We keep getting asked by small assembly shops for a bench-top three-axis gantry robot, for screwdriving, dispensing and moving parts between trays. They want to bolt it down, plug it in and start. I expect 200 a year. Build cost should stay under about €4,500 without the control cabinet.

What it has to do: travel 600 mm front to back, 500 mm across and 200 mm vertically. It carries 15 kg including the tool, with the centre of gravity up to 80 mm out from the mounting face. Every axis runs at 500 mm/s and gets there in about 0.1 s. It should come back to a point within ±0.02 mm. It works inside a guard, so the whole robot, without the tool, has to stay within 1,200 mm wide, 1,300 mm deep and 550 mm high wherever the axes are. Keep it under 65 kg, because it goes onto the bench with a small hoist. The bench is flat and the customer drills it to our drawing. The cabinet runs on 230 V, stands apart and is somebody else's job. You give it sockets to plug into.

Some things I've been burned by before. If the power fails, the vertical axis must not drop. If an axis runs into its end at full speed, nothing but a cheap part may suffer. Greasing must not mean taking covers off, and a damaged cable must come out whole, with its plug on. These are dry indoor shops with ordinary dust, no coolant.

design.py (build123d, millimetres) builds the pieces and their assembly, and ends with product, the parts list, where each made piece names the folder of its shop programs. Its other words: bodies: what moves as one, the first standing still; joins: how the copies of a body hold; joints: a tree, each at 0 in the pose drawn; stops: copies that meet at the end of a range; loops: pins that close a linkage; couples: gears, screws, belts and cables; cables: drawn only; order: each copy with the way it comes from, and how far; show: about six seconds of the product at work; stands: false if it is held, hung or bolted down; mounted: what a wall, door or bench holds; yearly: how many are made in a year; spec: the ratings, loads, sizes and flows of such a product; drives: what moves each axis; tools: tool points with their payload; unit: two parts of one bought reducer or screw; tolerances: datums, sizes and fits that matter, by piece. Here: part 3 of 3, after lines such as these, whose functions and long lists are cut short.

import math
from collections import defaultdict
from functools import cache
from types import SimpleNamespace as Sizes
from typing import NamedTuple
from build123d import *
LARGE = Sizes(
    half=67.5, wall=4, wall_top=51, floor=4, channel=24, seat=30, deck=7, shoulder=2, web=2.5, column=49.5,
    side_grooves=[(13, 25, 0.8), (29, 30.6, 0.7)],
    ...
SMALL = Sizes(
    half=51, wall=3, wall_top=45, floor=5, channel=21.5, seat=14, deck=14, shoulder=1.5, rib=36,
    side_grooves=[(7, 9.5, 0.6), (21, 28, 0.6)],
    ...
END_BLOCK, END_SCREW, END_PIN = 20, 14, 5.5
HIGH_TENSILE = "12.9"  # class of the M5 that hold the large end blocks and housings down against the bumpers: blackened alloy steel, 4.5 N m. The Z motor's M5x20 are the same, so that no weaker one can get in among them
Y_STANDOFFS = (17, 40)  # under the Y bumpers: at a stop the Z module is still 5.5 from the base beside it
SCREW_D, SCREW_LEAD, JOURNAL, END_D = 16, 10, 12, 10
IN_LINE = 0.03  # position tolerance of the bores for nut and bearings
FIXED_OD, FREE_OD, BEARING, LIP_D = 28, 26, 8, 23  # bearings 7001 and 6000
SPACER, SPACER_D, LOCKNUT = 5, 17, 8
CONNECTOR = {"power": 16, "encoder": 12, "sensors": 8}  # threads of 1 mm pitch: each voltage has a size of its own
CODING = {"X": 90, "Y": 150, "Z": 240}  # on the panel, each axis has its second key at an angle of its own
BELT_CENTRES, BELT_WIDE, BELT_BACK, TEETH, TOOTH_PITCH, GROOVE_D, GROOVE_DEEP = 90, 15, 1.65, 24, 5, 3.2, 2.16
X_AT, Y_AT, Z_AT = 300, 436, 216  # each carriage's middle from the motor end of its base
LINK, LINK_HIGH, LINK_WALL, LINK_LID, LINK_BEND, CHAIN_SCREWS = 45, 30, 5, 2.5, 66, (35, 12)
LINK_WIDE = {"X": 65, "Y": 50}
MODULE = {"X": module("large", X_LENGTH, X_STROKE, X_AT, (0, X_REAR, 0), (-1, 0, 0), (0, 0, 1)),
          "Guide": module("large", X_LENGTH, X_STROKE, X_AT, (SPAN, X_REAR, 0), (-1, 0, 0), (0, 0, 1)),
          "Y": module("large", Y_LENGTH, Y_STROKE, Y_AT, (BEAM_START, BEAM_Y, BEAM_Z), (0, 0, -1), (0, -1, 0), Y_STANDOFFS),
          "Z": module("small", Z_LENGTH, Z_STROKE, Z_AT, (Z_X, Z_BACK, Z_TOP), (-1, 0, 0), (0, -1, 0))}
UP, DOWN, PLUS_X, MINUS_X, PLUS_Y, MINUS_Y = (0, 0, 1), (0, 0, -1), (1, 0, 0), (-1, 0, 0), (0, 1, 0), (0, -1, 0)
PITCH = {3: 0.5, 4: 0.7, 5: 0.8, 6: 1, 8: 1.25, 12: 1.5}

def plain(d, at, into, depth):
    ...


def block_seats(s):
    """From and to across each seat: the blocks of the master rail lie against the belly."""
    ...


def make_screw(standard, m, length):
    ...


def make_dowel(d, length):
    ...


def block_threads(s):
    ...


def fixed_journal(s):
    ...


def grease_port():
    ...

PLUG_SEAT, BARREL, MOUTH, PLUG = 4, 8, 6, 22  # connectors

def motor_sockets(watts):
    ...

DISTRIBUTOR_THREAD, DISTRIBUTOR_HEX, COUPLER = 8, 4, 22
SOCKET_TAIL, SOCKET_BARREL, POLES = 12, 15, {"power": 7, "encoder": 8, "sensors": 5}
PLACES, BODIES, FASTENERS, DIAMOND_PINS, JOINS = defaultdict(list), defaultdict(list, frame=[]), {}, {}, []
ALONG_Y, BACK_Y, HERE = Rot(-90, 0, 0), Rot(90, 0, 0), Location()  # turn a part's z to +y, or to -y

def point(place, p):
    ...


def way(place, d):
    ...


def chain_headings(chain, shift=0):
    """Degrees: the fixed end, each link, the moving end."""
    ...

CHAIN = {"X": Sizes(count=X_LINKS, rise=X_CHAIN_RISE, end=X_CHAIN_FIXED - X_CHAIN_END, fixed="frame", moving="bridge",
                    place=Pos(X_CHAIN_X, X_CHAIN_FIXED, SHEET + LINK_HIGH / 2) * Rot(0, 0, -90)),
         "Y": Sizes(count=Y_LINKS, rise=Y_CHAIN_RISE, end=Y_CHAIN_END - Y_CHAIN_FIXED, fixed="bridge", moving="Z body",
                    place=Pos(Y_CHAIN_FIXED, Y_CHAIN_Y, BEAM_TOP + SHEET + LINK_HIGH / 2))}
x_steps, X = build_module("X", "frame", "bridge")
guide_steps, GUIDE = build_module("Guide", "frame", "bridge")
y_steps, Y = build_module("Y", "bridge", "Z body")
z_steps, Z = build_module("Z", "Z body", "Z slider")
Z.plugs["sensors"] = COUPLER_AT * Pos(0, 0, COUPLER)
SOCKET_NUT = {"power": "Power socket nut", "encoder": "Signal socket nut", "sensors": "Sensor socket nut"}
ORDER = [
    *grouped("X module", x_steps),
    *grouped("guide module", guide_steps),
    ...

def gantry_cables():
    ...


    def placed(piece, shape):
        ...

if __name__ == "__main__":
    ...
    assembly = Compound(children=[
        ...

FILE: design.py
        *placed("Button screw M3x5, thread lock", make_screw("ISO7380", 3, 5)),  # Button screw M3x5, thread lock
        *placed("Button screw M3x6, thread lock", make_screw("ISO7380", 3, 6)),  # Button screw M3x6, thread lock
        *placed("Button screw M3x8, thread lock", make_screw("ISO7380", 3, 8)),  # Button screw M3x8, thread lock
        *placed("Button screw M4x10, thread lock", make_screw("ISO7380", 4, 10)),  # Button screw M4x10, thread lock
        *placed("Button screw M4x8, thread lock", make_screw("ISO7380", 4, 8)),  # Button screw M4x8, thread lock
        *placed("Button screw M5x12, thread lock", make_screw("ISO7380", 5, 12)),  # Button screw M5x12, thread lock
        *placed("Button screw M5x20, thread lock", make_screw("ISO7380", 5, 20)),  # Button screw M5x20, thread lock
        *placed("Cap screw M3x10", make_screw("ISO4762", 3, 10)),  # Cap screw M3x10
        *placed("Cap screw M3x25", make_screw("ISO4762", 3, 25)),  # Cap screw M3x25
        *placed("Cap screw M4x12", make_screw("ISO4762", 4, 12)),  # Cap screw M4x12
        *placed("Cap screw M4x16", make_screw("ISO4762", 4, 16)),  # Cap screw M4x16
        *placed("Cap screw M4x40", make_screw("ISO4762", 4, 40)),  # Cap screw M4x40
        *placed("Cap screw M5x16", make_screw("ISO4762", 5, 16)),  # Cap screw M5x16
        *placed("Cap screw M5x20, class 12.9", make_screw("ISO4762", 5, 20)),  # Cap screw M5x20, class 12.9
        *placed("Cap screw M6x16", make_screw("ISO4762", 6, 16)),  # Cap screw M6x16
        *placed("Cap screw M6x20", make_screw("ISO4762", 6, 20)),  # Cap screw M6x20
        *placed("Cap screw M8x20, thread lock", make_screw("ISO4762", 8, 20)),  # Cap screw M8x20, thread lock
        *placed("Countersunk screw M3x10, thread lock", make_screw("ISO10642", 3, 10)),  # Countersunk screw M3x10, thread lock
        *placed("Countersunk screw M4x12, thread lock", make_screw("ISO10642", 4, 12)),  # Countersunk screw M4x12, thread lock
        *placed("Dowel pin 4x12", make_dowel(4, 12)),  # Dowel pin 4x12
        *placed("Dowel pin 5x12", make_dowel(5, 12)),  # Dowel pin 5x12
        *placed("Dowel pin 5x16", make_dowel(5, 16)),  # Dowel pin 5x16
        *placed("Set screw M4x6, thread lock", make_screw("ISO4026", 4, 6)),  # Set screw M4x6, thread lock
    ])


def made(piece, material, finish):
    return {piece: {"folder": piece.lower().replace(" ", "_"), "material": material, "finish": finish}}


def bought(name, finish, grams, material="steel", **more):
    return {"bought": name, "finish": finish, "material": material, "grams": grams, **more}


def thread(male, d, pitch, start, end):
    return {"male": male, "d": d, "pitch": pitch, "from": list(start), "to": list(end)}


def threads_of(*sets):
    return [thread(False, h.d, PITCH[h.d], p, Vector(p) + Vector(h.into) * h.depth) for h in sets for p in h.at]


def barrel_thread(kind, place, length=BARREL, male=True):
    return thread(male, CONNECTOR[kind], 1, point(place, (0, 0, 0)), point(place, (0, 0, length)))


def servo_threads(watts):
    return [barrel_thread(kind, place) for kind, place in motor_sockets(watts).items()]


MADE = [("aluminium 6063-T6", "aluminium", ["X base", "Guide base", "Y base", "Z base", "X cover", "Y cover", "Z cover", "Carriage", "Z carriage"]),
        ("aluminium 6061-T6", "aluminium", ["Bearing housing", "Z bearing housing", "Support block", "Z support block", "Guide end block", "Motor plate", "Z motor plate",
                                            "Motor pulley", "Screw pulley", "Saddle", "Adapter plate", "Beam plate", "Gusset"]),
        ("aluminium 5052-H32", "aluminium", ["End cap", "Guide cap", "Z end cap", "X chain tray", "Y chain tray"]),
        ("stainless steel 304", "stainless steel", ["Belt guard", "Belt guard lid", "Flag", "Z flag"]),
        ("steel C45", "blackened steel", ["Bearing retainer", "Bearing spacer"]),
        ("mild steel S235", "black paint", ["X chain bracket", "Y chain bracket"])]
BALL_SCREW = "ball screw 1610 C7 with DIN 69051-5 flanged nut, ends machined to order"
SERVO_400, SERVO_200 = "AC servo motor 400 W 1.27 N m 3000 rpm 200 V, 80 frame, 17-bit absolute encoder", "AC servo motor 200 W 0.64 N m 3000 rpm 200 V, 60 frame, 17-bit absolute encoder, 24 V brake 1.3 N m"
ANGULAR = "angular contact ball bearing 7001 12x28x8, sealed, matched in pairs back to back (DB) with light preload"
RATING = {"power": "6 poles and earth, 250 V 10 A", "encoder": "8 poles, 30 V 2 A", "sensors": "5 poles, 30 V 3 A"}
BRIGHT = ("Button", "Countersunk", "Cap screw M8", "Cap screw M5")
STUD = [thread(True, 4, 0.7, (0, 0, 0), (0, 0, -7))]
BOUGHT = {
    **{f"{n} rail": bought(f"profile rail size {2 * MODULE[n].s.rail.half:g} x {MODULE[n].rail[1] - MODULE[n].rail[0]}", "steel", g) for n, g in (("X", 950), ("Y", 890), ("Z", 210))},
    "Guide block": bought("linear guide block size 15, four rows, light preload", "blackened steel", 150, threads=threads_of(*block_threads(LARGE))),
    "Z guide block": bought("linear guide block size 12, light preload", "blackened steel", 34, threads=threads_of(*block_threads(SMALL))),
    **{f"{n} ball screw": bought(BALL_SCREW, "steel", g, threads=[thread(True, JOURNAL, 1, (0, -fixed_journal(MODULE[n].s), 0), (0, 1 - 2 * SPACER - 2 * BEARING, 0))])
       for n, g in (("X", 1160), ("Y", 1090), ("Z", 530))},
    "Ball nut": bought(BALL_SCREW, "steel", 240, threads=threads_of(grease_port())),
    "Bearing 7001 inner ring": bought(ANGULAR, "steel", 9), "Bearing 7001 outer ring": bought(ANGULAR, "steel", 15),
    "Bearing 6000 inner ring": {"bought": "BEARING 6000"}, "Bearing 6000 outer ring": {"bought": "BEARING 6000"}, "E-clip": {"bought": "DIN6799 8"},
    "Locknut": bought("self-locking bearing locknut M12x1, hexagon 17", "blackened steel", 9, threads=[thread(False, JOURNAL, 1, (0, 0, 0), (0, 0, LOCKNUT))]),
    "Coupling": bought("double disc coupling 32 x 34 with clamp hubs, bores 14 and 10, 6 N m", "aluminium", 60, "aluminium"),
    "Servo motor": bought(SERVO_400, "black paint", 1700, "aluminium", threads=servo_threads(400)), "Servo rotor": bought(SERVO_400, "steel", 400),
    "Z servo motor": bought(SERVO_200, "black paint", 1250, "aluminium", threads=servo_threads(200)), "Z servo rotor": bought(SERVO_200, "steel", 250),
    "Motor key": bought("parallel key DIN 6885 A 5x5x18", "steel", 3), "Screw key": bought("parallel key DIN 6885 A 3x3x18", "steel", 1),
    "Timing belt": bought("timing belt HTD 300-5M, 15 wide", "black rubber", 18, "rubber"),
    "Square nut": bought("square nut DIN 557 M5", "zinc steel", 1.4, threads=[thread(False, 5, 0.8, (0, 0, 0), (0, 0, 4))]),
    **{piece: bought(f"urethane bumper {b.d} x {length}, 95 Shore A, with M4 stud", "black rubber", g, "rubber", threads=STUD)
       for piece, b, length, g in (("Bumper", LARGE.bumper, LARGE.bumper.short, 6), ("Long bumper", LARGE.bumper, LARGE.bumper.long, 7),
                                   ("Z bumper", SMALL.bumper, SMALL.bumper.short, 3), ("Z long bumper", SMALL.bumper, SMALL.bumper.long, 4))},
    "Grease nipple": bought("funnel grease nipple M4, 90 degree elbow", "brass", 2, "brass", threads=[thread(True, 4, 0.7, (0, 0, 0), (0, 0, -4))]),
    "Nut nipple": bought("funnel grease nipple DIN 3405 A M6", "brass", 2, "brass", threads=[thread(True, 6, 1, (0, 0, 0), (0, 0, -5.5))]),
    "Photo sensor": bought("slotted photo sensor 24 V 15 mA NPN, limit and home switch, with 3-pole socket", "black plastic", 4, "PBT"),
    "Sensor plug": bought("keyed latching plug, 3 poles, 24 V, on its lead", "black plastic", 0.3, "PA6"),
    "Sensor distributor": bought("3-way sensor distributor 24 V, socket M8, 5 poles, mounting thread M12 x 1.5, with three potted leads", "zinc steel", 12, "brass",
                                 threads=[thread(True, 12, 1.5, (0, 0, 0), (0, 0, -DISTRIBUTOR_THREAD)), barrel_thread("sensors", Pos(0, 0, DISTRIBUTOR_HEX))]),
    "Lead coupler": bought("in-line 3-way sensor coupler 24 V, socket M8, 5 poles, with three moulded-on leads", "black plastic", 12, "PA6", threads=[barrel_thread("sensors", Pos(0, 0, COUPLER))]),
    "Grommet": bought("slit grommet 8 x 12", "black rubber", 1, "rubber"),
    **{piece: bought(f"keyed {kind} plug M{CONNECTOR[kind]} with locking ring, {RATING[kind]}", "black plastic", g, "PA6", threads=[barrel_thread(kind, HERE, male=False)])
       for piece, kind, g in (("Motor plug", "power", 16), ("Encoder plug", "encoder", 10), ("Sensor cable plug", "sensors", 5))},
    **{f"{axis} {kind} socket": bought(f"rear-mounted panel socket M{d}, {RATING[kind]}, second key at {angle} degrees, with moulded-on drag chain cable", "zinc steel", d * d // 10, "brass",
                                       threads=[barrel_thread(kind, HERE, SOCKET_BARREL)]) for axis, angle in CODING.items() for kind, d in CONNECTOR.items()},
    **{SOCKET_NUT[kind]: bought(f"panel nut M{d}x1", "zinc steel", round(d / 7, 1), "brass", threads=[barrel_thread(kind, HERE, 3, male=False)]) for kind, d in CONNECTOR.items()},
    "Clinch stud M4x12": {"bought": "STUD M4x12"}, "Lock nut M4": {"bought": "ISO10511 M4"}, "Toothed washer": bought("toothed lock washer DIN 6797 A 4.3", "zinc steel", 0.1),
    "Flat lead clip": bought("self-adhesive flat cable clip", "black plastic", 0.2, "PA6"),
    "Lead clip": bought("self-adhesive cable clip", "black plastic", 0.3, "PA6"),
    **{f"{n} cable grip": bought("slit strain relief insert for the chain's end bracket", "black rubber", g, "rubber EPDM") for n, g in (("X", 16), ("Y", 12))},
    "Earth terminal": bought("ring terminal M4 for the 4 mm2 earth lead", "brass", 1, "brass"),
    **{f"{n} chain {part}": bought(f"closed drag chain 25 x {LINK_WIDE[n] - 2 * LINK_WALL}, pitch 45, lids snap open, with end brackets", "black plastic", g, "PA6-GF30")
       for n, g in (("X", 30), ("Y", 26)) for part in ("link", "fixed end", "moving end")},
    **{f"Standoff M4x{n}": bought(f"hexagon standoff M4 x {n}, 8 across flats, male and female", "zinc steel", round(0.4 * n), threads=STUD + threads_of(plain(4, [(0, 0, n)], DOWN, 9))) for n in Y_STANDOFFS},
    **{piece: bought(f"diamond dowel pin {d} m6 x {length}, hardened and ground", "steel", round(d * d * length / 180, 1)) for piece, (d, length, _) in DIAMOND_PINS.items()},
    **{piece: {"bought": name, **({"finish": "stainless steel"} if piece.startswith(BRIGHT) and not name.endswith(HIGH_TENSILE) else {})} for piece, name in FASTENERS.items()}}

AXES = {"X": (X, "frame", "bridge"), "Y": (Y, "bridge", "Z body"), "Z": (Z, "Z body", "Z slider")}
JOINTS, LOOPS = [], []
for name, (got, on, moves) in AXES.items():
    m = MODULE[name]
    line = {"at": point(m.place, (0, m.at, m.s.axis)), "axis": way(m.place, PLUS_Y)}
    JOINTS += [{"name": name, "type": "slide", "on": on, "moves": moves, **line, "range": list(m.travel)},
               {"name": f"{name} screw", "type": "hinge", "on": on, "moves": f"{name} screw", **line}]
JOINTS.append({"name": "Z rotor", "type": "hinge", "on": "Z body", "moves": "Z rotor", "at": point(MODULE["Z"].place, (BELT_CENTRES, 0, SMALL.axis)), "axis": DOWN})
for c in CHAIN.values():
    for k, body in enumerate(c.bodies):
        bent = c.headings[k + 1] - c.headings[k]
        JOINTS.append({"name": body, "type": "hinge", "on": [c.fixed, *c.bodies][k], "moves": body, "at": point(c.frames[k], (0, 0, 0)), "axis": way(c.place, MINUS_Y),
                       "range": [round(-bent, 2), round(LINK_BEND - bent, 2)], "limp": True})
    LOOPS.append({"between": [c.bodies[-1], c.moving], "at": point(c.frames[-1], (0, 0, 0)), "axis": way(c.place, MINUS_Y)})


def show(places):
    moves, here = [], (0, 0, 0)
    for there in places:
        far = max(abs(b - a) for a, b in zip(here[:2], there[:2]))
        count = max(math.ceil(far / 12), 1)
        for k in range(1, count + 1):
            move = {name: round(a + (b - a) * k / count, 3) for name, a, b in zip(AXES, here, there)}
            for name, shift in (("X", move["X"]), ("Y", move["Y"])):
                c = CHAIN[name]
                turns = [b - a for a, b in zip(c.headings, chain_headings(c, shift))]
                move.update({body: round(b - a, 4) for body, a, b in zip(c.bodies, turns, turns[1:])})
            moves.append({"move": move, "seconds": round(far / count / 450, 3), "steady": True} if far else {"move": move, "seconds": 0.55})
        here = there
    return moves


def screw_line(s, foot, side, bore, **fit):
    """A bore on the screw's axis, from the face that its piece stands on and from what locates it across."""
    return {"general": "ISO 2768-mK", "datums": [foot, side], "features": [{"at": [0, bore, s.axis], **fit, "position": IN_LINE}]}


# The bearings are located, and the nut is centred within its seat: their bores are held in line.
TOLERANCES = {}

for s, z in ((LARGE, ""), (SMALL, "Z ")):
    seat, pins = s.seat + s.block.top, sum(s.foot_y) / 2
    TOLERANCES[f"{z}carriage".capitalize()] = screw_line(s, [s.rail_x, 0, seat], [block_seats(s)[0][0], 0, seat - 2], s.carriage / 2 - 5)
    TOLERANCES[f"{z}bearing housing".capitalize()] = screw_line(s, [s.ear - 1, 1, s.seat], [-s.rail_x, pins, s.seat + 3], s.housing - BEARING, size="H7")
    TOLERANCES[f"{z}support block".capitalize()] = screw_line(s, [s.ear - 1, -1, s.seat], [-s.rail_x, -END_PIN, s.seat + 3], -END_BLOCK / 2, size="H7")

SHOW = show([(360, -220, -110), (360, -220, 70), (360, -220, -110), (60, 200, -110), (60, 200, 70), (60, 200, -110), (0, 0, 0)])

product = {
    "name": "Three-axis ball screw gantry robot",
    "yearly": 200,
    "pieces": {**{k: v for material, finish, pieces in MADE for piece in pieces for k, v in made(piece, material, finish).items()}, **BOUGHT},
    "bodies": dict(BODIES),
    "joins": JOINS,
    "joints": JOINTS,
    "stops": [{"joint": name, "at": at, "between": [got.carriage, bumper]} for name, (got, _, _) in AXES.items() for at, bumper in zip(MODULE[name].travel, got.stops)],
    "loops": LOOPS,
    "couples": [*[{"follows": f"{name} screw", "drive": name, "ratio": -360 / SCREW_LEAD, "between": [got.screw, got.nut], "unit": True} for name, (got, _, _) in AXES.items()],
                {"follows": "Z rotor", "drive": "Z screw", "between": Z.pulleys[::-1], "belt": "Timing belt-1"}],
    "drives": [{"joint": "X", "by": [X.motor, X.rotor], "rated": 694, "peak": 2080, "speed": 500},
               {"joint": "Y", "by": [Y.motor, Y.rotor], "rated": 694, "peak": 2080, "speed": 500},
               {"joint": "Z", "by": [Z.motor, Z.rotor], "rated": 340, "peak": 1020, "speed": 500, "brake": True}],
    # The tool point lies midway between the wings of the Z carriage, in the plane of their faces.
    "tools": [{"on": Z.carriage, "at": point(MODULE["Z"].place, (0, Z_AT, SMALL.wing_top)), "payload_kg": 15}],
    # The cabinet (three servo drives, motion controller, 24 V supply, brake and safety relays) stands apart, is fed from 230 V and plugs into the nine sockets
    # Drives, 200 V three-phase: X and Y 2.6 A, peak 7.8 A, on 4 x 0.75 mm2; Z 1.6 A, peak 4.8 A, on 6 x 0.5 mm2; each screened and with earth, through its M16 socket and motor plug.
    # 24 V, 2 A: the Z brake, 0.3 A from the brake relay, on two cores of the Z power cable; nine sensors, 15 mA each, each by its own plug and lead to its axis's distributor,
    # and from there on a sensor cable (M8: 24 V, 0 V, three signals) to the controller's inputs.
    # 5 V, 0.2 A from each drive: its encoder, on a shielded cable of its own (M12), which also brings the encoder's battery.
    # All cables in the chains are TPE chain cable for a moving radius of 5 d; the Y chain's 43 is 5.4 d on the thickest.
    # Each drive trips on overload, and a 10 A breaker guards the three.
    # The stop button and the guard's door switch act in the cabinet, in stop category 1: the drives brake at peak torque (X in 6 mm, Y in 4), and 0.1 s later the safety relay
    # takes their torque off and drops the Z brake. A limit sensor brakes its axis likewise; without mains each drive shorts its motor. The robot runs only inside that guard.
    # Z is homed first, upward; then X and Y.
    # The cabinet's 4 mm2 earth lead goes to a stud of its own on the tray; two more of 4 mm2 bond the bridge and the Z module. Studs and faces that seat on each other are masked from the coats.
    # The guide base carries nothing live, and is bonded through the bench to which both bases are bolted.
    "cables": gantry_cables(),
    "tolerances": TOLERANCES,
    "order": ORDER,
    "show": SHOW,
    "stands": False,
    "mounted": [X.base, GUIDE.base],  # by eight M6 screws each from below, and two dowels under the X base, which belong to the bench
    "spec": {"grams": 48000, "volts": 230, "watts": 1000},
}
